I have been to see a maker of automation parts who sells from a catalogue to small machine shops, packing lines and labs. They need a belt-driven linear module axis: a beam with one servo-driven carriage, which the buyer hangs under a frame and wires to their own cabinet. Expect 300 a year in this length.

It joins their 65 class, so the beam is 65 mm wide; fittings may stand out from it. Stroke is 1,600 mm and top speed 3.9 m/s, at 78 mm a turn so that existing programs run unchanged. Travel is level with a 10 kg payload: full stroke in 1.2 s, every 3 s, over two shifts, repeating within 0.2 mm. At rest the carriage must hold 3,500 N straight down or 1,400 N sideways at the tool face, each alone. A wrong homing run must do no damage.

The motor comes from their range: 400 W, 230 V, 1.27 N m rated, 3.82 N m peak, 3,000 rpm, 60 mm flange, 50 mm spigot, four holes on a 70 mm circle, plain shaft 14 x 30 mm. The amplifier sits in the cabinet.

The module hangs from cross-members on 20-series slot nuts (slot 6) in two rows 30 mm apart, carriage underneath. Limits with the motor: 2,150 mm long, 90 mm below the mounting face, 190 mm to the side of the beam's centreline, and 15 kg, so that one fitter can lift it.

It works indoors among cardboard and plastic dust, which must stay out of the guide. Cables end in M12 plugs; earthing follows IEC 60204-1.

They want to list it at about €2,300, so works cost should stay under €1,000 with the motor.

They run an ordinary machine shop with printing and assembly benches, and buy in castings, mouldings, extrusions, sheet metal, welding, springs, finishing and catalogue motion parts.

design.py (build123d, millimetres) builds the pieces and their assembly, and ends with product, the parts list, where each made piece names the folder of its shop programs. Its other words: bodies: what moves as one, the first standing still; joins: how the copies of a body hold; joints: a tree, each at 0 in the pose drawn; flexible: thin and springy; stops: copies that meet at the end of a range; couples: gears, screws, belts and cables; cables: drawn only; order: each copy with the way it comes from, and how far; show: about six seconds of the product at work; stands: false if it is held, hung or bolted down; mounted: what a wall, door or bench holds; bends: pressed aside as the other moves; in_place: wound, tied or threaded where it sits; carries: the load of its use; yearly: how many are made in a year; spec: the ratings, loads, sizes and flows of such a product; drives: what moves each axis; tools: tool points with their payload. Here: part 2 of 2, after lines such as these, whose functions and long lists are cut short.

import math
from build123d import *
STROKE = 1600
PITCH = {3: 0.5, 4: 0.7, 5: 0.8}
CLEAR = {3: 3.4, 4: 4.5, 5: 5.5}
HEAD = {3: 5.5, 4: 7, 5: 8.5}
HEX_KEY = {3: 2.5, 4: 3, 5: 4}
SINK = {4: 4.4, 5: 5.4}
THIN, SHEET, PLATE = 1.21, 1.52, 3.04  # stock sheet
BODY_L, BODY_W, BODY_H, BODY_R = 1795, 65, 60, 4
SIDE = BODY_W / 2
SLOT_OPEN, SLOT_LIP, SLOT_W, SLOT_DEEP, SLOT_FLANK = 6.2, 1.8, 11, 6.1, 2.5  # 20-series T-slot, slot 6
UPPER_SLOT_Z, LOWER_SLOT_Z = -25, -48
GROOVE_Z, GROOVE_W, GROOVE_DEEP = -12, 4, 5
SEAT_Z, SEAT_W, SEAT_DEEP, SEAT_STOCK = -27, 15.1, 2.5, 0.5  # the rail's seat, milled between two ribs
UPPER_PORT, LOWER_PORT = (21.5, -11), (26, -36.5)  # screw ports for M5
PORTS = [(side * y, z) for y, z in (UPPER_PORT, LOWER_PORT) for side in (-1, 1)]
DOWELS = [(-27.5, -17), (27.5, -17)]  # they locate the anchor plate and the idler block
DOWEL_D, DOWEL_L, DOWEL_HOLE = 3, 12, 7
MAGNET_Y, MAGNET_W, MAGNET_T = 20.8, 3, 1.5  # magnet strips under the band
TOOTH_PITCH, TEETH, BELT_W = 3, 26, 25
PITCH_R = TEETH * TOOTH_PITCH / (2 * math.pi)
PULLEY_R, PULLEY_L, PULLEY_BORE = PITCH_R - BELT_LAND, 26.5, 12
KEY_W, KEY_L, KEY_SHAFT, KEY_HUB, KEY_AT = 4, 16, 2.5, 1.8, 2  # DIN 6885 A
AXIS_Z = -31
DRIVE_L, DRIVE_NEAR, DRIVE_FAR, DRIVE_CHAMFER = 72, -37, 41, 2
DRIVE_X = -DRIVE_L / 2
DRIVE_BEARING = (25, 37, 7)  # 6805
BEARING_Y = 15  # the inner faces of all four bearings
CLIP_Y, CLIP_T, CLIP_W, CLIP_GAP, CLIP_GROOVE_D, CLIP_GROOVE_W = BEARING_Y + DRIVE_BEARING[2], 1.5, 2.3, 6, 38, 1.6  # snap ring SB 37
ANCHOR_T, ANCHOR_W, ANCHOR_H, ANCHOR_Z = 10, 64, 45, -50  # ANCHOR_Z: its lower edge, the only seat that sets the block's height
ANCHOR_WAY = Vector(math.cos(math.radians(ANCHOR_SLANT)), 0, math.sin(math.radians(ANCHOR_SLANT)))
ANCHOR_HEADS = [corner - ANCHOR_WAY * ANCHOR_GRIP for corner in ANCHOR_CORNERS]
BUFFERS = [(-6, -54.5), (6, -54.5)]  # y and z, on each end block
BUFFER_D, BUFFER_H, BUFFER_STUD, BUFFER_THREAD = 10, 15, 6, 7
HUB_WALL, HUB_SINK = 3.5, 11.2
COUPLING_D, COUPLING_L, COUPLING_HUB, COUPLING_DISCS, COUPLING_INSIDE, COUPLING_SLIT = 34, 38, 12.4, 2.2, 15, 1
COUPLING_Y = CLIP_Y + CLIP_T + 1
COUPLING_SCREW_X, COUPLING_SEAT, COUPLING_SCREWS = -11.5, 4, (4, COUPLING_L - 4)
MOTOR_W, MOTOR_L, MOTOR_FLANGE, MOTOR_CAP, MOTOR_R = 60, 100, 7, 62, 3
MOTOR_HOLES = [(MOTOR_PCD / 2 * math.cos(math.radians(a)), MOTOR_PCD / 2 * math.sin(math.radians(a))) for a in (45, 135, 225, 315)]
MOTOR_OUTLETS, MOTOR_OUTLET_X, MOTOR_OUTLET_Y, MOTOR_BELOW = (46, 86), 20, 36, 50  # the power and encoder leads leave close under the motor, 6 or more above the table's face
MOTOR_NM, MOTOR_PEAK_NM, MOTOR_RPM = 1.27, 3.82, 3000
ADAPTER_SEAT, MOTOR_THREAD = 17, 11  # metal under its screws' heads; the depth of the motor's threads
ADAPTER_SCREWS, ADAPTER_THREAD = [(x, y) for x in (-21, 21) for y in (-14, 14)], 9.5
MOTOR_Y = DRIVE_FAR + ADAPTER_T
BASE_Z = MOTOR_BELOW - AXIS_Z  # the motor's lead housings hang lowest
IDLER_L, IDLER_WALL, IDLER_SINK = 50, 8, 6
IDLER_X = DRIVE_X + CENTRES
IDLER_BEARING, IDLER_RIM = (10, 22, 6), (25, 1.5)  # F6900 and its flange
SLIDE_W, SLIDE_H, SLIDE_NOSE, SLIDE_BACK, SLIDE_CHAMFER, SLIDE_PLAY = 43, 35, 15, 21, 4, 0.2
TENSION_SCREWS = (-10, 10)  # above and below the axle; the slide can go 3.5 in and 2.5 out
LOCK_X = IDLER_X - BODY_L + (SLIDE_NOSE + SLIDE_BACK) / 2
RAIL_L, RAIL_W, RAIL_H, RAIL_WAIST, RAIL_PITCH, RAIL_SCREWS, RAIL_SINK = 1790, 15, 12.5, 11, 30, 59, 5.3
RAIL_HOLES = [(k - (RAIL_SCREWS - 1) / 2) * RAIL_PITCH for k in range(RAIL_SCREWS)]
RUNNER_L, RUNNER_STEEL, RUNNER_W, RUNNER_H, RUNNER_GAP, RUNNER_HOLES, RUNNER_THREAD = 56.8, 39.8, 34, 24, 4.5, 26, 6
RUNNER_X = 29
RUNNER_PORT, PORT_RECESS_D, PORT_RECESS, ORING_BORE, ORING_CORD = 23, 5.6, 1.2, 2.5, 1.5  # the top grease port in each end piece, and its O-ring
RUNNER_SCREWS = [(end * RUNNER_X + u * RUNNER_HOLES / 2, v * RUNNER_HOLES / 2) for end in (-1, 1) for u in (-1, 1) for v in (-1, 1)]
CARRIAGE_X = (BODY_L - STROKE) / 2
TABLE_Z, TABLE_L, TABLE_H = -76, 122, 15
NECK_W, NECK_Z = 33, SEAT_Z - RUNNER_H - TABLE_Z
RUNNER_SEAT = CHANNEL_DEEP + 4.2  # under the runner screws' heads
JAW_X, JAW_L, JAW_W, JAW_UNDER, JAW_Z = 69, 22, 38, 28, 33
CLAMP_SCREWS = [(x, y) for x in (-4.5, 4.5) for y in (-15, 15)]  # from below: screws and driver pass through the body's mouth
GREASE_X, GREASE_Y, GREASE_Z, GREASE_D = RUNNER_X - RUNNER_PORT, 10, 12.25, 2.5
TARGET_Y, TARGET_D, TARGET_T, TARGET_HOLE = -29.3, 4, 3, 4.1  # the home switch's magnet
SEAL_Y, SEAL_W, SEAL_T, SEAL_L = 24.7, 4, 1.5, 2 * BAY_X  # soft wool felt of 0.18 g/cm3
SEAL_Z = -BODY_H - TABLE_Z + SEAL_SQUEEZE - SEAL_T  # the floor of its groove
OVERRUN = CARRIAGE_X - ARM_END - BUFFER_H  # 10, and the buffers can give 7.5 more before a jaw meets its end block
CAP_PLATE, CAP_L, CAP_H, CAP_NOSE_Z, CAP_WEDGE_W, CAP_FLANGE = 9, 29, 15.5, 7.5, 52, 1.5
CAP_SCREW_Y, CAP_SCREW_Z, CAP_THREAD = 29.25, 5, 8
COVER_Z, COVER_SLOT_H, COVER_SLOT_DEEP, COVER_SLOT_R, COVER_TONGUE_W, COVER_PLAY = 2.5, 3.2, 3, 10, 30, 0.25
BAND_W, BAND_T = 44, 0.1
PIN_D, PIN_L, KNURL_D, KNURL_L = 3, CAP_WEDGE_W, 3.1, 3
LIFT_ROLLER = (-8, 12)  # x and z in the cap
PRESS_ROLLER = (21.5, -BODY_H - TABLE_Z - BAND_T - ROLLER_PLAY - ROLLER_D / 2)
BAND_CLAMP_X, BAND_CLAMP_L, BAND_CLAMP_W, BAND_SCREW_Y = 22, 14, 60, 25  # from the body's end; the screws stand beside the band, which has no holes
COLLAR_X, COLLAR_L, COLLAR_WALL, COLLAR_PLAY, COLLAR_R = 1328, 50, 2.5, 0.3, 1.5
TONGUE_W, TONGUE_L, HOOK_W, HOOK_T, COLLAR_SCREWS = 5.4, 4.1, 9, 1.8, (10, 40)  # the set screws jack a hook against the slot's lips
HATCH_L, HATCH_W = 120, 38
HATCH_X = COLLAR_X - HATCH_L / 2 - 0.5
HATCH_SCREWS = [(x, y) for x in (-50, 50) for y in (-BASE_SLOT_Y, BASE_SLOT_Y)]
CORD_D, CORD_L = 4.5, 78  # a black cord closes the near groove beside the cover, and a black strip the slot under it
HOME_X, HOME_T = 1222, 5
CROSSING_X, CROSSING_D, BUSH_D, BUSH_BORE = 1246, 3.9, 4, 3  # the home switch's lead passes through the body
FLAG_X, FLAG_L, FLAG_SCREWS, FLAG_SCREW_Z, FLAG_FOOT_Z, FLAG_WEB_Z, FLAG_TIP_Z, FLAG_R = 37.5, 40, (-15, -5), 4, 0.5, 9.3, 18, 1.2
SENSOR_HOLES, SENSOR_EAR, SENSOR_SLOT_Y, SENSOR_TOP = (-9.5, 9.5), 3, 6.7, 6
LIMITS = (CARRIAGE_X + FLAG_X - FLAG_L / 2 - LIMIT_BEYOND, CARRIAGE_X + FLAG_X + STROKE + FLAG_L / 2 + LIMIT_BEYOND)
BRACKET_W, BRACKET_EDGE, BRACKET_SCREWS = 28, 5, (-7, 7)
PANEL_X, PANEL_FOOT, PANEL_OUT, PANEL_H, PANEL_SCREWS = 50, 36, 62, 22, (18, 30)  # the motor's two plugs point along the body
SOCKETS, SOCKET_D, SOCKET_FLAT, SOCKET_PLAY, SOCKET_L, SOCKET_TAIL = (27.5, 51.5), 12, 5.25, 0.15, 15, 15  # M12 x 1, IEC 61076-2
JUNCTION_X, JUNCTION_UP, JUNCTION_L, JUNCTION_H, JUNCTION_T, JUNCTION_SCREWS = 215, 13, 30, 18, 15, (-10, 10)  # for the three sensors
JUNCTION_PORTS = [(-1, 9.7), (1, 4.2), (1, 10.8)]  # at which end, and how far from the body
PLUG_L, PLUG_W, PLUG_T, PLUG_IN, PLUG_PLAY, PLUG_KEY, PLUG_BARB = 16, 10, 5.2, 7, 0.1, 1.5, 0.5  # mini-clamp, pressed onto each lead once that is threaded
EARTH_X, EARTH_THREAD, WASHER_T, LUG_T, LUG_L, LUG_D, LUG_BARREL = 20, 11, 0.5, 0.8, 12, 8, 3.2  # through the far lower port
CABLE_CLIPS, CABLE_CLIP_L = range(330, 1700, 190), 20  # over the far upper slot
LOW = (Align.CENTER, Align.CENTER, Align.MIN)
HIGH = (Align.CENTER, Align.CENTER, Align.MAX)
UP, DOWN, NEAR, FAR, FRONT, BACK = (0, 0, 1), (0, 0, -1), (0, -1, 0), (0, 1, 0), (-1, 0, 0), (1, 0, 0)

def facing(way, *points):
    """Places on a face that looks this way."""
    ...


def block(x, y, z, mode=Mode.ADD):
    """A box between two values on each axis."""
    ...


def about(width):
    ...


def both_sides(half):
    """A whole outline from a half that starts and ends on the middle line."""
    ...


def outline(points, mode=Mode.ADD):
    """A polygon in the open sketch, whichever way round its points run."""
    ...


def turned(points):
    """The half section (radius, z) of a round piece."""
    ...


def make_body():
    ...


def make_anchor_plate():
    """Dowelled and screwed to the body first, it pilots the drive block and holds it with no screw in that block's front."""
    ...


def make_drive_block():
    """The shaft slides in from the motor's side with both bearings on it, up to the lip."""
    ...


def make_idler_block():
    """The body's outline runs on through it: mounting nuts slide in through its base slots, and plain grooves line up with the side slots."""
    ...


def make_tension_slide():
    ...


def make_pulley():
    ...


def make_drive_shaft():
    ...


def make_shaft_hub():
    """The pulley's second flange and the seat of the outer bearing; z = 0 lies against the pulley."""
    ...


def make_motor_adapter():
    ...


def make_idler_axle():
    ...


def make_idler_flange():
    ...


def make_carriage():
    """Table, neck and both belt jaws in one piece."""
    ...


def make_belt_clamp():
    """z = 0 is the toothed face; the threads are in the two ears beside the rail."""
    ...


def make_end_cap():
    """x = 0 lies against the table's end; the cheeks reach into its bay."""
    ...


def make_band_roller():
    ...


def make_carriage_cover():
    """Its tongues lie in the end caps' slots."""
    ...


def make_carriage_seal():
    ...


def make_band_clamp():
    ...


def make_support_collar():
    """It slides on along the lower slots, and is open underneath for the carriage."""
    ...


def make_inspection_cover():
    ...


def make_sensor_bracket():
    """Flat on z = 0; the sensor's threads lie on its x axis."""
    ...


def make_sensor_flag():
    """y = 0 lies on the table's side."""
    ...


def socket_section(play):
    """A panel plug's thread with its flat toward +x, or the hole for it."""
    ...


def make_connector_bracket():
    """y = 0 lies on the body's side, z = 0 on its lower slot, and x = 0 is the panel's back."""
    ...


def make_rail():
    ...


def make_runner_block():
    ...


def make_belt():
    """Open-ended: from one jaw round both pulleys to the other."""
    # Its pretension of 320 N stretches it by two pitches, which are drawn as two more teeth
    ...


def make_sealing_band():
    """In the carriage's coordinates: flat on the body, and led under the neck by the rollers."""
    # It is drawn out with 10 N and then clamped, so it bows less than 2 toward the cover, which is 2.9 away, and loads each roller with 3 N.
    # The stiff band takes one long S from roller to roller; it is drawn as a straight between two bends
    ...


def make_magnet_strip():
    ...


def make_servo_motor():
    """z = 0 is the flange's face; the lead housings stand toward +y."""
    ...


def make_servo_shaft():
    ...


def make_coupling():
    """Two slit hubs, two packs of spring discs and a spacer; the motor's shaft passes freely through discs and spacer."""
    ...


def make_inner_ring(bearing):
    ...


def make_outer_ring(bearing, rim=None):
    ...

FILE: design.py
def make_snap_ring():
    """It has no lugs, so it touches the thin bearing's outer ring only."""
    outer = CLIP_GROOVE_D / 2
    with BuildPart() as ring:
        with BuildSketch():
            Circle(outer)
            Circle(outer - CLIP_W, mode=Mode.SUBTRACT)
            Rectangle(CLIP_GAP, 2 * outer, align=(Align.CENTER, Align.MAX), mode=Mode.SUBTRACT)
        extrude(amount=CLIP_T)
    return ring.part


def make_key():
    with BuildPart() as key:
        with BuildSketch():
            SlotOverall(KEY_L, KEY_W)
        extrude(amount=KEY_W)
    return key.part


def make_buffer():
    with BuildPart() as buffer:
        Cylinder(BUFFER_D / 2, BUFFER_H, align=LOW)
        fillet(buffer.faces().sort_by(Axis.Z)[-1].edges(), 1.5)
        Cylinder(4 / 2, BUFFER_STUD, align=HIGH)
    return buffer.part


def make_grease_nipple():
    with BuildPart() as nipple:
        with BuildSketch():
            RegularPolygon(4.5 / 2, 6, major_radius=False)
        extrude(amount=2)
        Cylinder(3 / 2, 4, align=HIGH)
        with Locations((0, 0, 2)):
            CounterSinkHole(0.5, 1.8, 6, 120)
    return nipple.part


def make_o_ring():
    with BuildPart() as ring:
        Torus((ORING_BORE + ORING_CORD) / 2, ORING_CORD / 2)
    return ring.part


def make_limit_sensor():
    """z = 0 lies on the bracket; the fork points to +y."""
    with BuildPart() as sensor:
        with BuildSketch():
            SlotOverall(26, 7)
            with Locations(*[(x, 0) for x in SENSOR_HOLES]):
                Circle(1.6, mode=Mode.SUBTRACT)
        extrude(amount=SENSOR_EAR)
        block(about(7), (-SENSOR_TOP, 16), (0, 2 * SENSOR_SLOT_Y))
        block(about(7), (8, 16), (SENSOR_SLOT_Y - 2.5, SENSOR_SLOT_Y + 2.5), Mode.SUBTRACT)
    return sensor.part


def make_home_switch():
    """z = 0 lies on the body; its tip points to -y."""
    with BuildPart() as switch:
        with BuildSketch():
            with Locations((0, -3.5)):
                RectangleRounded(10, 17, 2)
            Circle(1.6, mode=Mode.SUBTRACT)
        extrude(amount=HOME_T)
    return switch.part


def make_cable_bush():
    """It lines the hole through the body, and keeps the lead off the belt."""
    with BuildPart() as bush:
        Cylinder(BUSH_D / 2, BODY_W - 2 * GROOVE_DEEP)
        Hole(BUSH_BORE / 2)
    return bush.part


def keyed_pins(count, top):
    """The mouth of an M12 plug."""
    with Locations((0, 0, top)):
        Hole(4.2, 8)
    with Locations((0, 0, top - 8)):
        with PolarLocations(2.6, count, start_angle=180 / count):
            Cylinder(0.5, 6, align=LOW)
        with Locations((4.2, 0)):
            Box(1.4, 1.2, 7, align=LOW)


def make_connector(pins):
    """A keyed M12 panel plug, moulded onto one of the motor's leads; it goes in from the panel's back, at z = 0, and comes off with the motor."""
    with BuildPart() as plug:
        extrude(socket_section(0), SOCKET_L)
        Cylinder(8, 3, align=HIGH)
        Cylinder(6, SOCKET_TAIL, align=HIGH)
        keyed_pins(pins, SOCKET_L)
    return plug.part


def plug_places():
    """The floor of each socket in the junction; z points out of it."""
    return [Plane((end * (JUNCTION_L / 2 - PLUG_IN), -JUNCTION_UP, z), NEAR, (end, 0, 0)).location for end, z in JUNCTION_PORTS]


def plug_section(play):
    """One corner is cut off, as a key."""
    with BuildSketch() as section:
        Rectangle(PLUG_W + 2 * play, PLUG_T + 2 * play)
        chamfer(section.vertices().group_by(Axis.X)[0].sort_by(Axis.Y)[0], PLUG_KEY)
    return section.sketch


def make_sensor_junction():
    """z = 0 lies on the body, and its foot on the lower slot; the M12 plug for the cabinet's cable points away from the body."""
    foot = JUNCTION_UP - JUNCTION_H / 2
    with BuildPart() as junction:
        with BuildSketch():
            with Locations((0, -JUNCTION_UP)):
                Rectangle(JUNCTION_L, JUNCTION_H)
        extrude(amount=JUNCTION_T)
        block(about(JUNCTION_L), about(2 * foot), (0, PLATE))
        with Locations(*[(x, 0, PLATE) for x in JUNCTION_SCREWS]):
            Hole(CLEAR[3] / 2, PLATE)
        with Locations((0, -JUNCTION_UP, JUNCTION_T)):
            Cylinder(SOCKET_D / 2, SOCKET_D, align=LOW)
            keyed_pins(5, SOCKET_D)
        for place in plug_places():
            extrude(place * plug_section(PLUG_PLAY), PLUG_IN, mode=Mode.SUBTRACT)
            with Locations(place):  # the window for the latch
                block((0, JUNCTION_H / 2), about(3), (0.8, 3), Mode.SUBTRACT)
    return junction.part


def make_sensor_plug():
    """z = 0 is its tip; the barb stands on a thin latch."""
    side = PLUG_W / 2
    with BuildPart() as plug:
        extrude(plug_section(0), PLUG_L)
        block((side - 1.5, side - 0.7), about(PLUG_T), (0, PLUG_L - 3), Mode.SUBTRACT)
        with BuildSketch(Plane.XZ):
            outline([(side, 1), (side + PLUG_BARB, 2.9), (side, 2.9)])
        extrude(amount=1.3, both=True)
    return plug.part


def make_earth_washer():
    with BuildPart() as washer:
        with BuildSketch():
            Circle(LUG_D / 2)
            Circle(4.3 / 2, mode=Mode.SUBTRACT)
            with PolarLocations(LUG_D / 2, 11):
                Rectangle(2, 0.4, mode=Mode.SUBTRACT)
        extrude(amount=WASHER_T)
    return washer.part


def make_earth_lug():
    """Its barrel points to +y."""
    with BuildPart() as lug:
        with BuildSketch():
            Circle(LUG_D / 2)
            Rectangle(2, LUG_L - 4, align=(Align.CENTER, Align.MIN))
            Circle(4.3 / 2, mode=Mode.SUBTRACT)
        extrude(amount=LUG_T)
        with Locations(*facing(FAR, (0, LUG_L, LUG_BARREL / 2))):
            Cylinder(LUG_BARREL / 2, 5, align=HIGH)
            Hole(LUG_BARREL / 2 - LUG_T - 0.1, 5)
    return lug.part


def cover_strip_section():
    """z = 0 is the body's face; its barbs catch behind the slot's lips."""
    with BuildSketch(Plane.YZ) as section:
        outline(both_sides([(0, 0.4), (3.9, 0.4), (3.9, 0), (3, 0), (3, -SLOT_LIP), (3.45, -SLOT_LIP), (3, -2.7), (2.6, -2.7), (2.6, -0.1), (0, -0.1)]))
    return section.sketch


def make_cable_clip():
    with BuildPart() as clip:
        extrude(cover_strip_section(), CABLE_CLIP_L / 2, both=True)
    return clip.part


def make_slot_cover():
    with BuildPart() as strip:
        extrude(cover_strip_section(), HATCH_L / 2, both=True)
    return strip.part


def make_groove_cord():
    with BuildPart() as cord:
        Cylinder(CORD_D / 2, CORD_L, align=HIGH)
    return cord.part


def make_panel_nut():
    with BuildPart() as nut:
        with BuildSketch():
            RegularPolygon(14 / 2, 6, major_radius=False, rotation=30)
            Circle(SOCKET_D / 2, mode=Mode.SUBTRACT)
        extrude(amount=3)
    return nut.part


def make_slot_nut():
    """z = 0 is the body's face; the slot runs along x."""
    with BuildPart() as nut:
        with BuildSketch(Plane.YZ):
            outline(both_sides([(0, -1), (2.9, -1), (2.9, -SLOT_LIP), (4.75, -SLOT_LIP), (4.75, -4.1), (3.55, -5.3), (0, -5.3)]))
        extrude(amount=5, both=True)
        Hole(3 / 2)
    return nut.part


def make_pin(d, length):
    with BuildPart() as pin:
        Cylinder(d / 2, length, align=LOW)
        chamfer(pin.edges().filter_by(GeomType.CIRCLE), 0.3)
    return pin.part


def make_roller_pin():
    """The knurl at its +z end bites into the cap's cheek."""
    with BuildPart() as pin:
        Cylinder(PIN_D / 2, PIN_L, align=LOW)
        chamfer(pin.edges().sort_by(Axis.Z)[0], 0.3)
        with Locations((0, 0, PIN_L)):
            Cylinder(KNURL_D / 2, KNURL_L, align=HIGH)
    return pin.part


def hexagon_socket(across, top):
    with BuildSketch(Plane.XY.offset(top)) as socket:
        RegularPolygon(across / 2, 6, major_radius=False)
    return socket.sketch


def make_cap_screw(size, length):
    r, head = size / 2, HEAD[size] / 2
    with BuildPart() as screw:
        revolve(turned([(0, -length), (0.76 * r, -length), (r, 0.24 * r - length), (r, 0), (head, 0), (head, 0.9 * size), (head - 0.1 * size, size), (0, size)]), Axis.Z)
        extrude(hexagon_socket(HEX_KEY[size], size), -0.55 * size, mode=Mode.SUBTRACT)
    return screw.part


def make_button_screw(length):
    with BuildPart() as screw:
        with BuildSketch(Plane.XZ):
            with BuildLine():
                Polyline((1.2, 1.65), (0, 1.65), (0, -length), (1.15, -length), (1.5, 0.35 - length), (1.5, 0), (2.85, 0), (2.85, 0.25))
                RadiusArc((2.85, 0.25), (1.2, 1.65), -3.5)
            make_face()
        revolve(axis=Axis.Z)
        extrude(hexagon_socket(2, 1.65), -1, mode=Mode.SUBTRACT)
    return screw.part


def make_countersunk_screw(length):
    with BuildPart() as screw:
        revolve(turned([(0, -length), (2, -length), (2.5, 0.5 - length), (2.5, 2.5 - HUB_SINK / 2), (HUB_SINK / 2, 0), (0, 0)]), Axis.Z)
        extrude(hexagon_socket(3, 0), -2.2, mode=Mode.SUBTRACT)
    return screw.part


def make_set_screw(size, length):
    with BuildPart() as screw:
        Cylinder(size / 2, length, align=HIGH)
        chamfer(screw.faces().sort_by(Axis.Z)[0].edges(), 0.12 * size)
        extrude(hexagon_socket(size / 2, 0), -0.6 * size, mode=Mode.SUBTRACT)
    return screw.part


if __name__ == "__main__":
    BASE = Pos(0, 0, BASE_Z)
    IDLER_BLOCK = BASE * Pos(BODY_L, 0, 0)
    CARRIAGE = BASE * Pos(CARRIAGE_X, 0, TABLE_Z)
    TO_FAR, TO_NEAR, OVER = Rot(-90, 0, 0), Rot(90, 0, 0), Rot(180, 0, 0)
    DRIVE = BASE * Pos(DRIVE_X, 0, AXIS_Z) * TO_FAR
    IDLER = BASE * Pos(IDLER_X, 0, AXIS_Z) * TO_FAR
    MOTOR = DRIVE * Pos(0, 0, MOTOR_Y)
    RAIL = BASE * Pos(BODY_L / 2, 0, SEAT_Z) * OVER
    CAPS = [CARRIAGE * Rot(0, 0, turn) * Pos(TABLE_L / 2, 0, 0) for turn in (180, 0)]
    JAWS = [CARRIAGE * Pos(end * JAW_X, 0, JAW_Z) for end in (-1, 1)]
    ROLLERS = [cap * Pos(x, 0, z) * TO_FAR for cap in CAPS for x, z in (LIFT_ROLLER, PRESS_ROLLER)]
    BAND_CLAMPS = [BASE * Pos(x, 0, -BODY_H - BAND_T) * OVER for x in (-BAND_CLAMP_X, BODY_L + BAND_CLAMP_X)]
    BRACKETS = [BASE * Pos(x, SIDE, LOWER_SLOT_Z) * TO_FAR for x in LIMITS]
    PANEL = BASE * Pos(PANEL_X, SIDE, LOWER_SLOT_Z)
    HOME = BASE * Pos(HOME_X, -SIDE, LOWER_SLOT_Z) * TO_NEAR
    PLUGS = [PANEL * Pos(0, y, 0) * Rot(0, 90, 0) for y in SOCKETS]
    JUNCTION = BASE * Pos(JUNCTION_X, SIDE, LOWER_SLOT_Z) * TO_FAR
    JUNCTION_NUTS = [JUNCTION * Pos(x, 0, 0) for x in JUNCTION_SCREWS]
    HATCH_NUTS = [BASE * Pos(HATCH_X + x, y, 0) for x, y in HATCH_SCREWS]
    PANEL_NUTS = [PANEL * Pos(x, 0, 0) * TO_FAR for x in PANEL_SCREWS]
    BRACKET_NUTS = [bracket * Pos(x, LOWER_SLOT_Z - UPPER_SLOT_Z, 0) for bracket in BRACKETS for x in BRACKET_SCREWS]
    EARTH = BASE * Pos(EARTH_X, SIDE, LOWER_PORT[1]) * TO_FAR
    SIDES = [Pos(), OVER]

    pulley, idler_flange, belt_clamp, end_cap, band_roller = make_pulley(), make_idler_flange(), make_belt_clamp(), make_end_cap(), make_band_roller()
    carriage_seal, band_clamp, sensor_bracket = make_carriage_seal(), make_band_clamp(), make_sensor_bracket()
    runner_block, magnet_strip, buffer, grease_nipple = make_runner_block(), make_magnet_strip(), make_buffer(), make_grease_nipple()
    limit_sensor, panel_nut, slot_nut, cable_clip, o_ring = make_limit_sensor(), make_panel_nut(), make_slot_nut(), make_cable_clip(), make_o_ring()
    drive_inner, drive_outer = make_inner_ring(DRIVE_BEARING), make_outer_ring(DRIVE_BEARING)
    idler_inner, idler_outer = make_inner_ring(IDLER_BEARING), make_outer_ring(IDLER_BEARING, IDLER_RIM)
    dowel, roller_pin, sensor_plug = make_pin(DOWEL_D, DOWEL_L), make_roller_pin(), make_sensor_plug()
    m3x12, m4x12, m4x16, m4x25, m5x16, m5x55 = (make_cap_screw(size, length) for size, length in ((3, 12), (4, 12), (4, 16), (4, 25), (5, 16), (5, 55)))
    m3x6, m3x8, m3x10, m3x16 = (make_button_screw(length) for length in (6, 8, 10, 16))
    collar_screw = make_set_screw(3, 8)

    assembly = Compound(children=[
        BASE * make_body(),  # Body-1
        RAIL * make_rail(),  # Rail-1
        *[RAIL * Pos(x, 0, RAIL_H - RAIL_SINK) * m4x12 for x in RAIL_HOLES],  # Rail screw
        *[BASE * Pos(BODY_L / 2, side * MAGNET_Y, -BODY_H) * magnet_strip for side in (-1, 1)],  # Magnet strip
        *[BASE * Pos(x - DOWEL_L / 2, y, z) * Rot(0, 90, 0) * dowel for x in (0, BODY_L) for y, z in DOWELS],  # Dowel
        BASE * make_anchor_plate(),  # Anchor plate-1
        *[BASE * at * m5x16 for at in facing(FRONT, *[(SINK[5] - ANCHOR_T, y, z) for y, z in PORTS])],  # Anchor screw
        BASE * make_drive_block(),  # Drive block-1
        *[BASE * at * m4x16 for at in facing(-ANCHOR_WAY, *ANCHOR_HEADS)],  # Drive block screw
        DRIVE * make_drive_shaft(),  # Drive shaft-1
        DRIVE * Pos(PULLEY_BORE / 2 - KEY_SHAFT, 0, KEY_AT) * Rot(0, 90, 0) * make_key(),  # Key-1
        DRIVE * pulley,  # Pulley-1
        DRIVE * OVER * Pos(0, 0, PULLEY_L / 2) * make_shaft_hub(),  # Shaft hub-1
        DRIVE * OVER * Pos(0, 0, CLIP_Y) * make_countersunk_screw(12),  # Hub screw-1
        *[DRIVE * side * Pos(0, 0, BEARING_Y) * drive_inner for side in SIDES],  # Drive bearing inner ring
        *[DRIVE * side * Pos(0, 0, BEARING_Y) * drive_outer for side in SIDES],  # Drive bearing outer ring
        DRIVE * Pos(0, 0, CLIP_Y) * make_snap_ring(),  # Circlip-1
        DRIVE * Pos(0, 0, COUPLING_Y) * make_coupling(),  # Coupling-1
        *[DRIVE * Pos(COUPLING_SCREW_X, COUPLING_SEAT, COUPLING_Y + z) * TO_FAR * m3x12 for z in COUPLING_SCREWS],  # Coupling screw
        DRIVE * Pos(0, 0, DRIVE_FAR) * make_motor_adapter(),  # Motor adapter-1
        *[DRIVE * Pos(x, y, DRIVE_FAR + ADAPTER_SEAT) * m4x25 for x, y in ADAPTER_SCREWS],  # Adapter screw
        MOTOR * make_servo_motor(),  # Servo motor-1
        MOTOR * make_servo_shaft(),  # Servo shaft-1
        *[MOTOR * Pos(x, y, MOTOR_FLANGE) * m4x16 for x, y in MOTOR_HOLES],  # Motor screw
        IDLER_BLOCK * make_idler_block(),  # Idler block-1
        *[IDLER_BLOCK * at * m5x55 for at in facing(BACK, *[(IDLER_L - IDLER_SINK, y, z) for y, z in PORTS])],  # Idler block screw
        BASE * Pos(IDLER_X, 0, AXIS_Z) * make_tension_slide(),  # Tension slide-1
        *[IDLER_BLOCK * at * m4x12 for at in facing(BACK, *[(IDLER_L - SINK[4], 0, AXIS_Z + z) for z in TENSION_SCREWS])],  # Tension screw
        IDLER_BLOCK * Pos(LOCK_X, 0, AXIS_Z - SLIDE_H / 2 - 10) * OVER * make_set_screw(4, 10),  # Lock screw-1
        IDLER * make_idler_axle(),  # Idler axle-1
        IDLER * Rot(0, 0, 180 / TEETH) * pulley,  # Pulley-2
        *[IDLER * side * Pos(0, 0, PULLEY_L / 2) * idler_flange for side in SIDES],  # Idler flange
        *[IDLER * side * Pos(0, 0, BEARING_Y) * idler_inner for side in SIDES],  # Idler bearing inner ring
        *[IDLER * side * Pos(0, 0, BEARING_Y) * idler_outer for side in SIDES],  # Idler bearing outer ring
        *[BASE * at * buffer for x, way in ((0, BACK), (BODY_L, FRONT)) for at in facing(way, *[(x, y, z) for y, z in BUFFERS])],  # Buffer
        BASE * Pos(DRIVE_X, 0, AXIS_Z) * make_belt(),  # Belt-1
        CARRIAGE * make_carriage(),  # Carriage-1
        *[BASE * Pos(CARRIAGE_X + end * RUNNER_X, 0, SEAT_Z) * OVER * runner_block for end in (-1, 1)],  # Runner block
        *[CARRIAGE * Pos(x, y, RUNNER_SEAT) * OVER * m4x16 for x, y in RUNNER_SCREWS],  # Runner screw
        *[jaw * belt_clamp for jaw in JAWS],  # Belt clamp
        *[jaw * Pos(x, y, JAW_UNDER - JAW_Z) * OVER * m3x12 for x, y in CLAMP_SCREWS for jaw in JAWS],  # Belt clamp screw
        *[CARRIAGE * Pos(end * GREASE_X, SIDE, GREASE_Z) * TO_FAR * grease_nipple for end in (-1, 1)],  # Grease nipple
        *[CARRIAGE * Pos(end * GREASE_X, 0, NECK_Z + PORT_RECESS / 2) * o_ring for end in (-1, 1)],  # Grease O-ring
        CARRIAGE * Pos(0, TARGET_Y, TABLE_H - TARGET_T) * make_pin(TARGET_D, TARGET_T),  # Home magnet-1
        *[CARRIAGE * Pos(0, side * SEAL_Y, SEAL_Z) * carriage_seal for side in (-1, 1)],  # Carriage seal
        *[cap * end_cap for cap in CAPS],  # End cap
        *[cap * Pos(CAP_PLATE, side * CAP_SCREW_Y, CAP_SCREW_Z) * Rot(0, 90, 0) * m3x16 for cap in CAPS for side in (-1, 1)],  # End cap screw
        *[at * band_roller for at in ROLLERS],  # Band roller
        *[at * Pos(0, 0, -PIN_L / 2) * roller_pin for at in ROLLERS],  # Roller pin
        CARRIAGE * Pos(0, 0, COVER_Z) * make_carriage_cover(),  # Carriage cover-1
        CARRIAGE * make_sealing_band(),  # Sealing band-1
        *[at * band_clamp for at in BAND_CLAMPS],  # Band clamp
        *[at * Pos(0, side * BAND_SCREW_Y, PLATE) * m3x8 for at in BAND_CLAMPS for side in (-1, 1)],  # Band clamp screw
        CARRIAGE * Pos(FLAG_X, SIDE, 0) * make_sensor_flag(),  # Sensor flag-1
        *[CARRIAGE * Pos(FLAG_X + x, SIDE + THIN, FLAG_SCREW_Z) * TO_FAR * m3x6 for x in FLAG_SCREWS],  # Flag screw
        BASE * Pos(COLLAR_X, 0, 0) * make_support_collar(),  # Support collar-1
        *[BASE * Pos(COLLAR_X + x, SIDE - SLOT_DEEP + 8, LOWER_SLOT_Z) * TO_FAR * collar_screw for x in COLLAR_SCREWS],  # Collar screw
        BASE * Pos(HATCH_X, 0, 0) * make_inspection_cover(),  # Inspection cover-1
        *[at * Pos(0, 0, SHEET) * m3x6 for at in HATCH_NUTS],  # Cover screw
        *[at * slot_nut for at in HATCH_NUTS + PANEL_NUTS + [HOME] + JUNCTION_NUTS + BRACKET_NUTS],  # Slot nut
        *[at * sensor_bracket for at in BRACKETS],  # Sensor bracket
        *[at * Pos(0, 0, PLATE) * m3x8 for at in BRACKET_NUTS],  # Bracket screw
        *[at * Pos(0, 0, PLATE) * limit_sensor for at in BRACKETS],  # Limit sensor
        *[at * Pos(x, 0, PLATE + SENSOR_EAR) * m3x6 for at in BRACKETS for x in SENSOR_HOLES],  # Sensor screw
        HOME * make_home_switch(),  # Home switch-1
        HOME * Pos(0, 0, HOME_T) * m3x10,  # Home switch screw-1
        BASE * Pos(CROSSING_X, 0, GROOVE_Z) * TO_FAR * make_cable_bush(),  # Cable bush-1
        PANEL * make_connector_bracket(),  # Connector bracket-1
        *[at * Pos(0, 0, PLATE) * m3x8 for at in PANEL_NUTS],  # Connector bracket screw
        PLUGS[0] * make_connector(4),  # Power connector-1
        PLUGS[1] * make_connector(6),  # Encoder connector-1
        *[at * Pos(0, 0, PLATE) * panel_nut for at in PLUGS],  # Connector nut
        JUNCTION * make_sensor_junction(),  # Sensor junction-1
        *[at * Pos(0, 0, PLATE) * m3x8 for at in JUNCTION_NUTS],  # Junction screw
        *[JUNCTION * at * sensor_plug for at in plug_places()],  # Sensor plug
        EARTH * make_earth_washer(),  # Earth washer-1
        EARTH * Pos(0, 0, WASHER_T) * make_earth_lug(),  # Earth lug-1
        EARTH * Pos(0, 0, WASHER_T + LUG_T) * make_cap_screw(4, 6),  # Earth screw-1
        *[BASE * Pos(x, SIDE, UPPER_SLOT_Z) * TO_FAR * cable_clip for x in CABLE_CLIPS],  # Cable clip
        BASE * Pos(HATCH_X, -SIDE, UPPER_SLOT_Z) * TO_NEAR * make_slot_cover(),  # Slot cover-1
        BASE * Pos(HATCH_X + HATCH_L / 2, CORD_D / 2 - SIDE, GROOVE_Z) * Rot(0, 90, 0) * make_groove_cord(),  # Groove cord-1
    ])


def copies(name, first, last=None):
    """Name-1 to name-first, or name-first to name-last."""
    return [f"{name}-{k}" for k in (range(first, last + 1) if last else range(1, first + 1))]


def put(names, way, travel):
    return {"put": [names] if isinstance(names, str) else names, "from": list(way), "travel": travel}


def made(folder, material, finish):
    return {"folder": folder, "material": material, "finish": finish}


def thread(size, start, end, male=False, pitch=None):
    return {"male": male, "d": size, "pitch": pitch or PITCH[size], "from": list(start), "to": list(end)}


def connector(name):
    return {"bought": name, "material": "brass", "finish": "nickel", "grams": 18, "threads": [thread(SOCKET_D, (0, 0, 0), (0, 0, SOCKET_L), True, 1)]}


def lead(d, *way, finish="black rubber"):
    """A fixed cable through (x, y, z below the base face, direction)."""
    return {"d": d, "finish": finish, "through": [["frame", [x, y, BASE_Z + z], list(direction)] for x, y, z, direction in way]}


ALLOY, ANODISED = "aluminium 6061-T6", "anodised aluminium"
# The pulley is driven directly. The rated 10 kg and the carriage are 17 kg cm2 at the shaft, 26 times this high-inertia rotor; its maker allows 30.
SERVO = "AC servo motor 400 W, 230 V, 1.27 N m, 3000 rpm, 60 frame, high-inertia rotor 0.66 kg cm2, 17-bit encoder, plain shaft 14 x 30"
IDLER_BALLS = {"bought": "flanged ball bearing F6900-2RS, 10 x 22 x 6, flange 25 x 1.5", "material": "bearing steel", "finish": "ground steel"}
TAIL_X = PANEL_X - SOCKET_TAIL
POWER_Y, ENCODER_Y = (SIDE + y for y in SOCKETS)
OUTLET_X, OUTLET_Z = DRIVE_X + MOTOR_OUTLET_X, AXIS_Z - MOTOR_OUTLET_Y
SENSOR_Y, SENSOR_Z, PORT_Z = SIDE + PLATE + SENSOR_SLOT_Y, LOWER_SLOT_Z + SENSOR_TOP, LOWER_SLOT_Z + JUNCTION_UP
LEAD_D, LEAD_R = 2.4, 7.5
PE_Y, LUG_Y, LUG_Z = POWER_Y - 4.4, SIDE + WASHER_T + LUG_BARREL / 2, LOWER_PORT[1] - LUG_L
SLOT_LEAD_Y, LOW_LEAD_Z, HIGH_LEAD_Z, HOME_LEAD_Y = SIDE - 4, UPPER_SLOT_Z - 1.3, UPPER_SLOT_Z + 1.3, -SIDE - HOME_T / 2


def motor_lead(d, outlet, y):
    """Out of its housing under the motor, and in one rising S into its connector."""
    start, end = Vector(OUTLET_X, MOTOR_Y + outlet, OUTLET_Z), Vector(TAIL_X, y, LOWER_SLOT_Z)
    across = Vector(0, end.Y - start.Y, end.Z - start.Z).normalized()
    return lead(d, (*start, BACK), (*(start + end) / 2, across), (*end, BACK))


def into_junction(port):
    """The end of a sensor's lead, at the back of its plug."""
    end, out = JUNCTION_PORTS[port]
    x = JUNCTION_X + end * (JUNCTION_L / 2 - PLUG_IN + PLUG_L)
    return [(x + end * 8, SIDE + out, PORT_Z, (-end, 0, 0)), (x, SIDE + out, PORT_Z, (-end, 0, 0))]


def along_slot(start, z, port):
    """Behind the clips in the upper slot from this x on, then out to the junction."""
    last = CABLE_CLIPS[0] - CABLE_CLIP_L / 2
    return [(start, SLOT_LEAD_Y, z, FRONT), (last, SLOT_LEAD_Y, z, FRONT), (last - 40, SIDE + JUNCTION_PORTS[port][1], z, FRONT), *into_junction(port)]


product = {
    "name": "Belt-driven linear module 65, stroke 1600",
    "yearly": 300,
    "pieces": {
        "Body": made("body", "aluminium 6063-T6", ANODISED),
        "Anchor plate": made("anchor_plate", ALLOY, ANODISED),
        "Drive block": made("drive_block", ALLOY, ANODISED),
        "Idler block": made("idler_block", ALLOY, ANODISED),
        "Tension slide": made("tension_slide", ALLOY, ANODISED),
        "Pulley": made("pulley", ALLOY, "hard anodised aluminium"),
        "Drive shaft": made("drive_shaft", "steel C45", "blackened steel"),
        "Shaft hub": made("shaft_hub", ALLOY, ANODISED),
        "Motor adapter": made("motor_adapter", ALLOY, "black anodised"),
        "Idler axle": made("idler_axle", "steel C45", "blackened steel"),
        "Idler flange": made("idler_flange", ALLOY, ANODISED),
        "Carriage": made("carriage", ALLOY, ANODISED),

        "Belt clamp": made("belt_clamp", ALLOY, ANODISED),
        "End cap": made("end_cap", "acetal (POM)", "#d8d7d0 plastic"),
        "Band roller": made("band_roller", "acetal (POM)", "white plastic"),
        "Carriage cover": made("carriage_cover", "aluminium 5052-H32", ANODISED),
        "Carriage seal": made("carriage_seal", "felt", "dark grey felt"),
        "Band clamp": made("band_clamp", "steel DC01", "zinc steel"),
        "Support collar": made("support_collar", "aluminium 6063-T6", ANODISED),
        "Inspection cover": made("inspection_cover", "aluminium 5052-H32", "black paint"),
        "Sensor bracket": made("sensor_bracket", "steel DC01", "zinc steel"),
        "Sensor flag": made("sensor_flag", "steel DC01", "zinc steel"),
        "Connector bracket": made("connector_bracket", "steel DC01", "zinc steel"),
        "Rail": {"bought": "profile rail 15, low type, 1790 long, drilled every 30", "material": "bearing steel", "finish": "ground steel", "grams": 2160},
        "Runner block": {"bought": "ball carriage for profile rail 15, low type, 7.8 kN", "material": "bearing steel", "finish": "ground steel", "grams": 150,
                         "threads": [thread(4, (u * RUNNER_HOLES / 2, v * RUNNER_HOLES / 2, RUNNER_H), (u * RUNNER_HOLES / 2, v * RUNNER_HOLES / 2, RUNNER_H - RUNNER_THREAD)) for u in (-1, 1) for v in (-1, 1)]},
        "Belt": {"bought": "timing belt HTD 3M, 25 wide, open, 3654 long, polyurethane with steel cords", "material": "polyurethane rubber", "finish": "black rubber", "grams": 240, "flexible": True},
        "Sealing band": {"bought": "sealing band 44 x 0.1, magnetic stainless spring strip, cut to length", "material": "stainless spring steel 301", "finish": "stainless steel", "grams": 64, "flexible": True},
        "Magnet strip": {"bought": "flexible magnet strip 3 x 1.5, cut from the roll", "material": "rubber", "finish": "black rubber", "grams": 30},
        "Servo motor": {"bought": SERVO, "material": "aluminium", "finish": "black paint", "grams": 1170},
        "Servo shaft": {"bought": SERVO, "material": "steel", "finish": "bright steel", "grams": 130},
        "Drive bearing inner ring": {"bought": "BEARING 6805"},
        "Drive bearing outer ring": {"bought": "BEARING 6805"},
        "Idler bearing inner ring": {**IDLER_BALLS, "grams": 3},
        "Idler bearing outer ring": {**IDLER_BALLS, "grams": 8},
        "Coupling": {"bought": "double-disc servo coupling 34 x 38, clamp hubs 14 / 14, 5 N m", "material": "aluminium", "finish": ANODISED, "grams": 60,
                     "threads": [thread(3, (COUPLING_SCREW_X, -COUPLING_SLIT / 2, z), (COUPLING_SCREW_X, -11, z)) for z in COUPLING_SCREWS]},
        "Circlip": {"bought": "bore snap ring SB 37, 1.5 x 2.3, groove 38 x 1.6", "material": "spring steel", "finish": "blackened spring steel", "grams": 2.9, "flexible": True},
        "Key": {"bought": "parallel key DIN6885 A 4 x 4 x 16, steel C45", "material": "steel C45", "finish": "bright steel", "grams": 1.9},
        "Buffer": {"bought": "polyurethane stop buffer 10 x 15, 90 Shore A, stud M4 x 6", "material": "polyurethane rubber", "finish": "black rubber", "grams": 2.6, "threads": [thread(4, (0, 0, 0), (0, 0, -BUFFER_STUD), True)]},
        "Grease nipple": {"bought": "funnel-type grease nipple M3", "material": "brass", "finish": "brass", "grams": 0.5, "threads": [thread(3, (0, 0, 0), (0, 0, -4), True)]},
        "Grease O-ring": {"bought": "ORING 2.5x1.5", "material": "rubber NBR"},
        "Limit sensor": {"bought": "slotted photo sensor, T form, 5 mm slot, 24 V 35 mA, NPN normally closed, with lead", "material": "PBT", "finish": "black plastic", "grams": 3},
        "Home switch": {"bought": "magnetic Hall proximity switch, flat, 24 V 10 mA, NPN, with lead", "material": "PBT", "finish": "black plastic", "grams": 2},
        "Cable bush": {"bought": "polyamide tube 4 x 3, cut from the roll", "material": "PA6", "finish": "black plastic", "grams": 0.3},
        "Home magnet": {"bought": "MAGNET 4x3"},
        "Power connector": connector("M12 panel connector, S coded, 3 + PE, 630 V 12 A, on the motor's lead, with earth tail"),
        "Encoder connector": connector("M12 panel connector, C coded, 6 pins, 30 V 2 A, screened, on the encoder's lead"),
        "Sensor junction": {"bought": "sensor junction box, three mini-clamp sockets to one M12 connector, A coded, 5 pins, 30 V 2 A", "material": "PBT", "finish": "black plastic", "grams": 16},
        "Sensor plug": {"bought": "mini-clamp plug, 3 pins, keyed and latched, 32 V 3 A, for 0.14 mm2", "material": "PBT", "finish": "grey plastic", "grams": 1},
        "Connector nut": {"bought": "panel nut M12 x 1, 14 across flats", "material": "brass", "finish": "nickel", "grams": 1.5, "threads": [thread(SOCKET_D, (0, 0, 0), (0, 0, 3), pitch=1)]},
        "Earth washer": {"bought": "serrated lock washer DIN 6798 A 4.3", "material": "spring steel", "finish": "zinc steel", "grams": 0.14},
        "Earth lug": {"bought": "crimp ring terminal DIN 46234, M4, 0.5 to 1 mm2", "material": "copper", "finish": "tin", "grams": 0.6},
        "Earth screw": {"bought": "ISO4762 M4x6", "finish": "zinc steel"},
        "Cable clip": {"bought": "slot cover strip, slot 6, cut 20 long", "material": "PP", "finish": "grey plastic", "grams": 0.12, "flexible": True},
        "Slot cover": {"bought": "slot cover strip, slot 6, cut 120 long", "material": "PP", "finish": "black plastic", "grams": 0.7, "flexible": True},
        "Groove cord": {"bought": "round rubber cord 4.5, cut 78 long", "material": "rubber EPDM", "finish": "black rubber", "grams": 1.5},
        "Slot nut": {"bought": "T-slot nut, 20 series, slot 6, M3, slide-in", "material": "mild steel", "finish": "zinc steel", "grams": 2.6, "threads": [thread(3, (0, 0, -1), (0, 0, -5.3))]},
        "Dowel": {"bought": "ISO2338 3x12"},
        "Roller pin": {"bought": "knurled hinge pin 3 x 52, straight knurl 3 long at one end", "material": "stainless steel 303", "finish": "stainless steel", "grams": 2.9},
        "Rail screw": {"bought": "ISO4762 M4x12"},
        "Anchor screw": {"bought": "ISO4762 M5x16"},
        "Drive block screw": {"bought": "ISO4762 M4x16"},
        "Hub screw": {"bought": "ISO10642 M5x12"},
        "Coupling screw": {"bought": "ISO4762 M3x12"},
        "Adapter screw": {"bought": "ISO4762 M4x25"},
        "Motor screw": {"bought": "ISO4762 M4x16", "finish": "blackened steel"},
        "Idler block screw": {"bought": "ISO4762 M5x55"},
        "Tension screw": {"bought": "ISO4762 M4x12"},
        "Lock screw": {"bought": "ISO4026 M4x10"},
        "Runner screw": {"bought": "ISO4762 M4x16"},
        "Belt clamp screw": {"bought": "ISO4762 M3x12"},
        "End cap screw": {"bought": "ISO7380 M3x16"},
        "Band clamp screw": {"bought": "ISO7380 M3x8"},
        "Flag screw": {"bought": "ISO7380 M3x6"},
        "Collar screw": {"bought": "ISO4026 M3x8"},
        "Cover screw": {"bought": "ISO7380 M3x6", "finish": "blackened steel"},
        "Bracket screw": {"bought": "ISO7380 M3x8"},
        "Sensor screw": {"bought": "ISO7380 M3x6"},
        "Home switch screw": {"bought": "ISO7380 M3x10", "finish": "blackened steel"},
        "Connector bracket screw": {"bought": "ISO7380 M3x8"},
        "Junction screw": {"bought": "ISO7380 M3x8"},
    },
    "bodies": {
        "frame": ["Body-1"],
        "carriage": ["Carriage-1", *copies("Runner block", 2), *copies("Runner screw", 8), *copies("Belt clamp", 2), *copies("Belt clamp screw", 8), *copies("Grease nipple", 2), *copies("Grease O-ring", 2),
                     "Home magnet-1", *copies("Carriage seal", 2), *copies("End cap", 2), *copies("End cap screw", 4), *copies("Band roller", 4), *copies("Roller pin", 4),
                     "Carriage cover-1", "Sensor flag-1", *copies("Flag screw", 2)],
        "drive pulley": ["Drive shaft-1", "Key-1", "Pulley-1", "Shaft hub-1", "Hub screw-1", *copies("Drive bearing inner ring", 2), "Coupling-1", *copies("Coupling screw", 2), "Servo shaft-1"],
        "idler pulley": ["Idler axle-1", "Pulley-2", *copies("Idler flange", 2), *copies("Idler bearing inner ring", 2)],
    },
    # Rail, hub, coupling, drive block, runner, belt clamp and lock screws go in with medium threadlocker, which is not listed
    "joins": [
        *[[name, "Body-1", "glue"] for name in [*copies("Magnet strip", 2), "Groove cord-1"]],
        *[[name, "Body-1", "press"] for name in [*copies("Dowel", 4), "Cable bush-1"]],
        ["Drive bearing inner ring-1", "Drive shaft-1", "press"],
        ["Drive bearing inner ring-2", "Shaft hub-1", "press"],
        *[["Coupling-1", name, "clamp"] for name in ["Drive shaft-1", "Servo shaft-1"]],
        *[[name, "Idler axle-1", "press"] for name in ["Pulley-2", *copies("Idler bearing inner ring", 2)]],
        *[[name, "Pulley-2", "press"] for name in copies("Idler flange", 2)],
        *[[name, "Carriage-1", "glue"] for name in ["Home magnet-1", *copies("Carriage seal", 2)]],
        *[[name, "Body-1", "snap"] for name in [*copies("Cable clip", len(CABLE_CLIPS)), "Slot cover-1"]],
        *[[name, "Sensor junction-1", "snap"] for name in copies("Sensor plug", 3)],
        *[[f"Roller pin-{k + 1}", f"End cap-{k // 2 + 1}", "press"] for k in range(4)],
    ],
    "joints": [
        {"name": "travel", "type": "slide", "on": "frame", "moves": "carriage", "at": [CARRIAGE_X, 0, BASE_Z + SEAT_Z - RAIL_H / 2], "axis": [1, 0, 0], "range": [-OVERRUN, STROKE + OVERRUN]},
        {"name": "drive pulley", "type": "hinge", "on": "frame", "moves": "drive pulley", "at": [DRIVE_X, 0, BASE_Z + AXIS_Z], "axis": [0, -1, 0]},
        {"name": "idler pulley", "type": "hinge", "on": "frame", "moves": "idler pulley", "at": [IDLER_X, 0, BASE_Z + AXIS_Z], "axis": [0, -1, 0]},
    ],
    # Each pair of buffers takes about 6 J, the rated load at 1 m/s. Until it is homed the axis is held to 0.6 m/s, which the limits brake within the overrun;
    # from full speed the amplifier's soft limits stop it, and they stay in force during an emergency stop.
    "stops": [
        {"joint": "travel", "at": -OVERRUN, "between": ["Carriage-1", "Buffer-1"]},
        {"joint": "travel", "at": STROKE + OVERRUN, "between": ["Carriage-1", "Buffer-3"]},
    ],
    "couples": [
        {"follows": "drive pulley", "drive": "travel", "ratio": 360 / (TEETH * TOOTH_PITCH), "between": ["Pulley-1", "Belt clamp-1"], "belt": "Belt-1"},
        {"follows": "idler pulley", "drive": "drive pulley", "ratio": 1, "between": ["Pulley-2", "Pulley-1"], "belt": "Belt-1"},
    ],
    "bends": [["Sealing band-1", name] for name in [*copies("Band roller", 4), *copies("End cap", 2), "Carriage-1", *copies("Runner screw", 8)]],
    "drives": [{"joint": "travel", "by": ["Servo motor-1", "Servo shaft-1"], "rated": round(1000 * MOTOR_NM / PITCH_R), "peak": round(1000 * MOTOR_PEAK_NM / PITCH_R),
                "speed": MOTOR_RPM / 60 * TEETH * TOOTH_PITCH, "brake": False}],
    "tools": [{"on": "Carriage-1", "at": [CARRIAGE_X, 0, BASE_Z + TABLE_Z], "payload_kg": 10}],
    # The amplifier with its 6 A breaker and 80 W braking resistor, the 24 V supply, the timed safety relay and the stop button stand in the cabinet; the module's leads end at three M12 connectors.
    # Motor: the amplifier's U, V, W and PE, 230 V, 2.8 A rated and 8.4 A peak, by the power connector (12 A) and 4 x 0.75 mm2.
    # Earth: PE goes to the motor and the connector's shell, and by a tail of 0.75 mm2 to the body's own screw, whose toothed washer cuts through the anodising.
    # Encoder: the amplifier's 5 V, 0.2 A, with its data and battery pairs, by the encoder connector and 3 x 2 x 0.14 mm2, screened.
    # Sensors: the cabinet's 24 V, 0.1 A, by the junction's connector (+24 V, 0 V, three signals) and three plugged leads of 3 x 0.14 mm2.
    # Both limits are normally closed and go to the amplifier's overtravel inputs, the home switch to its home input; none carries the motor's current.
    # The amplifier's thermal relay guards the motor against overload; the resistor takes the 84 J of each stop from full speed.
    # The stop button gives a category 1 stop: the amplifier brakes at peak force, in 0.14 s and 275 mm at most, and after 0.3 s the relay opens both torque-off channels.
    # Whenever the torque is off, also on a fault or loss of mains, the amplifier's dynamic brake shorts the windings. The axis lies level and has no holding brake.
    "cables": [
        motor_lead(6, MOTOR_OUTLETS[0], POWER_Y),
        motor_lead(5, MOTOR_OUTLETS[1], ENCODER_Y),
        lead(2.2, (EARTH_X, LUG_Y, LUG_Z, DOWN), (EARTH_X, LUG_Y + LEAD_R, LUG_Z - LEAD_R, FAR), (EARTH_X + LEAD_R, PE_Y - 1.5, LOWER_SLOT_Z - 2, (0.8, 0.45, 0.4)),
             (TAIL_X, PE_Y, LOWER_SLOT_Z, BACK), finish="#a8c020 plastic"),
        lead(LEAD_D, (LIMITS[0], SENSOR_Y, SENSOR_Z, UP), (LIMITS[0] + LEAD_R, SENSOR_Y, SENSOR_Z + LEAD_R, BACK), *into_junction(0)),
        lead(LEAD_D, (LIMITS[1], SENSOR_Y, SENSOR_Z, UP), (LIMITS[1], SENSOR_Y, LOW_LEAD_Z - LEAD_R, UP), (LIMITS[1] - LEAD_R, SENSOR_Y, LOW_LEAD_Z, FRONT),
             *along_slot(LIMITS[1] - 60, LOW_LEAD_Z, 1)),
        lead(LEAD_D, (HOME_X + 5, HOME_LEAD_Y, LOWER_SLOT_Z, BACK), (CROSSING_X - LEAD_R, HOME_LEAD_Y, LOWER_SLOT_Z, BACK), (CROSSING_X, HOME_LEAD_Y, LOWER_SLOT_Z + LEAD_R, UP),
             (CROSSING_X, -SIDE - 6.5, GROOVE_Z - 8, UP), (CROSSING_X, 1.5 - SIDE, GROOVE_Z, FAR),
             (CROSSING_X, SIDE - 1.5, GROOVE_Z, FAR), (CROSSING_X - 8, SIDE + 6.5, GROOVE_Z, FRONT), (CROSSING_X - 35, SIDE + 4, HIGH_LEAD_Z, FRONT),
             *along_slot(CROSSING_X - 70, HIGH_LEAD_Z, 2)),
    ],
    # Each belt clamp goes in loose on two screws. The belt is drawn round both pulleys on a pull tape, its ends slide under the lifted clamps,
    # and all eight screws are driven from below, through the mouth. Its tension is read there too: a span of 500 rings at 70 Hz.
    # Both end caps are slid onto the straight band before they are screwed to the table, and the band is clamped last.
    "order": [
        {"put": ["Body-1"]},
        put("Rail-1", DOWN, 40),
        put(copies("Rail screw", RAIL_SCREWS), DOWN, 45),
        put(copies("Magnet strip", 2), DOWN, 10),
        put(copies("Dowel", 2), FRONT, 15),
        put(copies("Dowel", 3, 4), BACK, 15),
        put("Anchor plate-1", FRONT, 20),
        put(copies("Anchor screw", 4), FRONT, 30),
        {"group": "drive shaft", "steps": [
            {"put": ["Drive shaft-1"]},
            put("Key-1", BACK, 10),
            put("Pulley-1", NEAR, 35),
            put("Shaft hub-1", NEAR, 15),
            put("Hub screw-1", NEAR, 20),
            put(["Drive bearing inner ring-1", "Drive bearing outer ring-1"], FAR, 25),
            put(["Drive bearing inner ring-2", "Drive bearing outer ring-2"], NEAR, 10)]},
        {"group": "drive end", "steps": [
            {"put": ["Drive block-1"]},
            put("@drive shaft", FAR, 70),
            put("Circlip-1", FAR, 25),
            put(copies("Buffer", 2), BACK, 15)]},
        put("@drive end", FRONT, 25),
        put(copies("Drive block screw", 2), -ANCHOR_WAY, 35),
        {"group": "carriage", "steps": [
            {"put": ["Carriage-1"]},
            put(copies("Grease O-ring", 2), UP, 15),
            put(copies("Runner block", 2), UP, 20),
            put(copies("Runner screw", 8), DOWN, 35),
            put(copies("Belt clamp", 2), UP, 15),
            put(copies("Belt clamp screw", 4), DOWN, 45),
            put(["Home magnet-1", *copies("Carriage seal", 2)], UP, 35),
            put(copies("Grease nipple", 2), FAR, 10)]},
        put("@carriage", BACK, BODY_L),
        put(copies("Slot nut", 11), BACK, BODY_L),
        put("Support collar-1", BACK, BODY_L - COLLAR_X + 10),
        put(copies("Collar screw", 2), FAR, 15),
        put(copies("Slot nut", 12, 13), BACK, 110),
        {"group": "idler wheel", "steps": [{"put": ["Pulley-2"]}, put("Idler flange-1", FAR, 10), put("Idler flange-2", NEAR, 10)]},
        {"group": "idler", "steps": [
            {"put": ["Tension slide-1"]},
            put("@idler wheel", FRONT, 30),
            put("Idler axle-1", FAR, 45),
            put(["Idler bearing inner ring-1", "Idler bearing outer ring-1"], FAR, 10),
            put(["Idler bearing inner ring-2", "Idler bearing outer ring-2"], NEAR, 10)]},
        {"group": "idler end", "steps": [
            {"put": ["Idler block-1"]},
            put("@idler", FRONT, 45),
            put(copies("Tension screw", 2), BACK, 20),
            put(copies("Buffer", 3, 4), FRONT, 15)]},
        put("@idler end", BACK, 25),
        put(copies("Idler block screw", 4), BACK, 65),
        {"put": ["Belt-1"], "in_place": "threaded"},
        put(copies("Belt clamp screw", 5, 8), DOWN, 45),
        put("Lock screw-1", DOWN, 15),
        *[{"group": f"cap {k}", "steps": [
            {"put": [f"End cap-{k}"]},
            put(copies("Band roller", 2 * k - 1, 2 * k), UP, 15),
            put(copies("Roller pin", 2 * k - 1, 2 * k), way, 60)]} for k, way in ((1, NEAR), (2, FAR))],
        put("Sealing band-1", DOWN, 20),
        put("Carriage cover-1", DOWN, 10),
        put("@cap 1", FRONT, 20),
        put(copies("End cap screw", 2), FRONT, 20),
        put("@cap 2", BACK, 20),
        put(copies("End cap screw", 3, 4), BACK, 20),
        put(copies("Band clamp", 2), DOWN, 10),
        put(copies("Band clamp screw", 4), DOWN, 15),
        {"group": "coupling", "steps": [{"put": ["Coupling-1"]}, put(copies("Coupling screw", 2), DOWN, 25)]},
        put("@coupling", FAR, 25),
        put("Motor adapter-1", FAR, 30),
        put(copies("Adapter screw", 4), FAR, 40),
        put(["Servo motor-1", "Servo shaft-1"], FAR, 35),
        put(copies("Motor screw", 4), FAR, 130),
        put(copies("Sensor bracket", 2), FAR, 15),
        put(copies("Bracket screw", 4), FAR, 15),
        put(copies("Limit sensor", 2), FAR, 20),
        put(copies("Sensor screw", 4), FAR, 20),
        put("Sensor flag-1", DOWN, 20),
        put(copies("Flag screw", 2), FAR, 15),
        put("Cable bush-1", NEAR, BODY_W + 5),
        put("Home switch-1", NEAR, 10),
        put("Home switch screw-1", NEAR, 15),
        put("Sensor junction-1", FAR, 10),
        put(copies("Junction screw", 2), FAR, 25),
        put("Sensor plug-1", FRONT, 15),
        put(copies("Sensor plug", 2, 3), BACK, 15),
        put("Earth washer-1", FAR, 10),
        put("Earth lug-1", FAR, 10),
        put("Earth screw-1", FAR, 15),
        put("Connector bracket-1", FAR, 10),
        put(copies("Connector bracket screw", 2), FAR, 15),
        put(["Power connector-1", "Encoder connector-1"], FRONT, 20),
        put(copies("Connector nut", 2), BACK, 20),
        put(["Slot cover-1", "Groove cord-1"], NEAR, 10),
        put(copies("Cable clip", len(CABLE_CLIPS)), FAR, 10),
        put("Inspection cover-1", UP, 10),
        put(copies("Cover screw", 4), UP, 15),
    ],
    "show": [
        {"move": {"travel": STROKE}, "seconds": 1.8},
        {"move": {"travel": 400}, "seconds": 1.5},
        {"move": {"travel": 1000}, "seconds": 1.1},
        {"move": {"travel": 0}, "seconds": 1.6},
    ],
    "carries": [{"on": ["Carriage-1"], "newtons": 100}],
    "stands": False,
    "mounted": ["Body-1"],
    "spec": {
        "size": [DRIVE_L + BODY_L + IDLER_L, None, None],
        "grams": 13000,
        "volts": 230,
        "watts": 400,
        "loads": [{"on": "Carriage-1", "newtons": 3500, "way": [0, 0, -1]}, {"on": "Carriage-1", "newtons": 1400, "way": [0, 1, 0]}],
    },
}
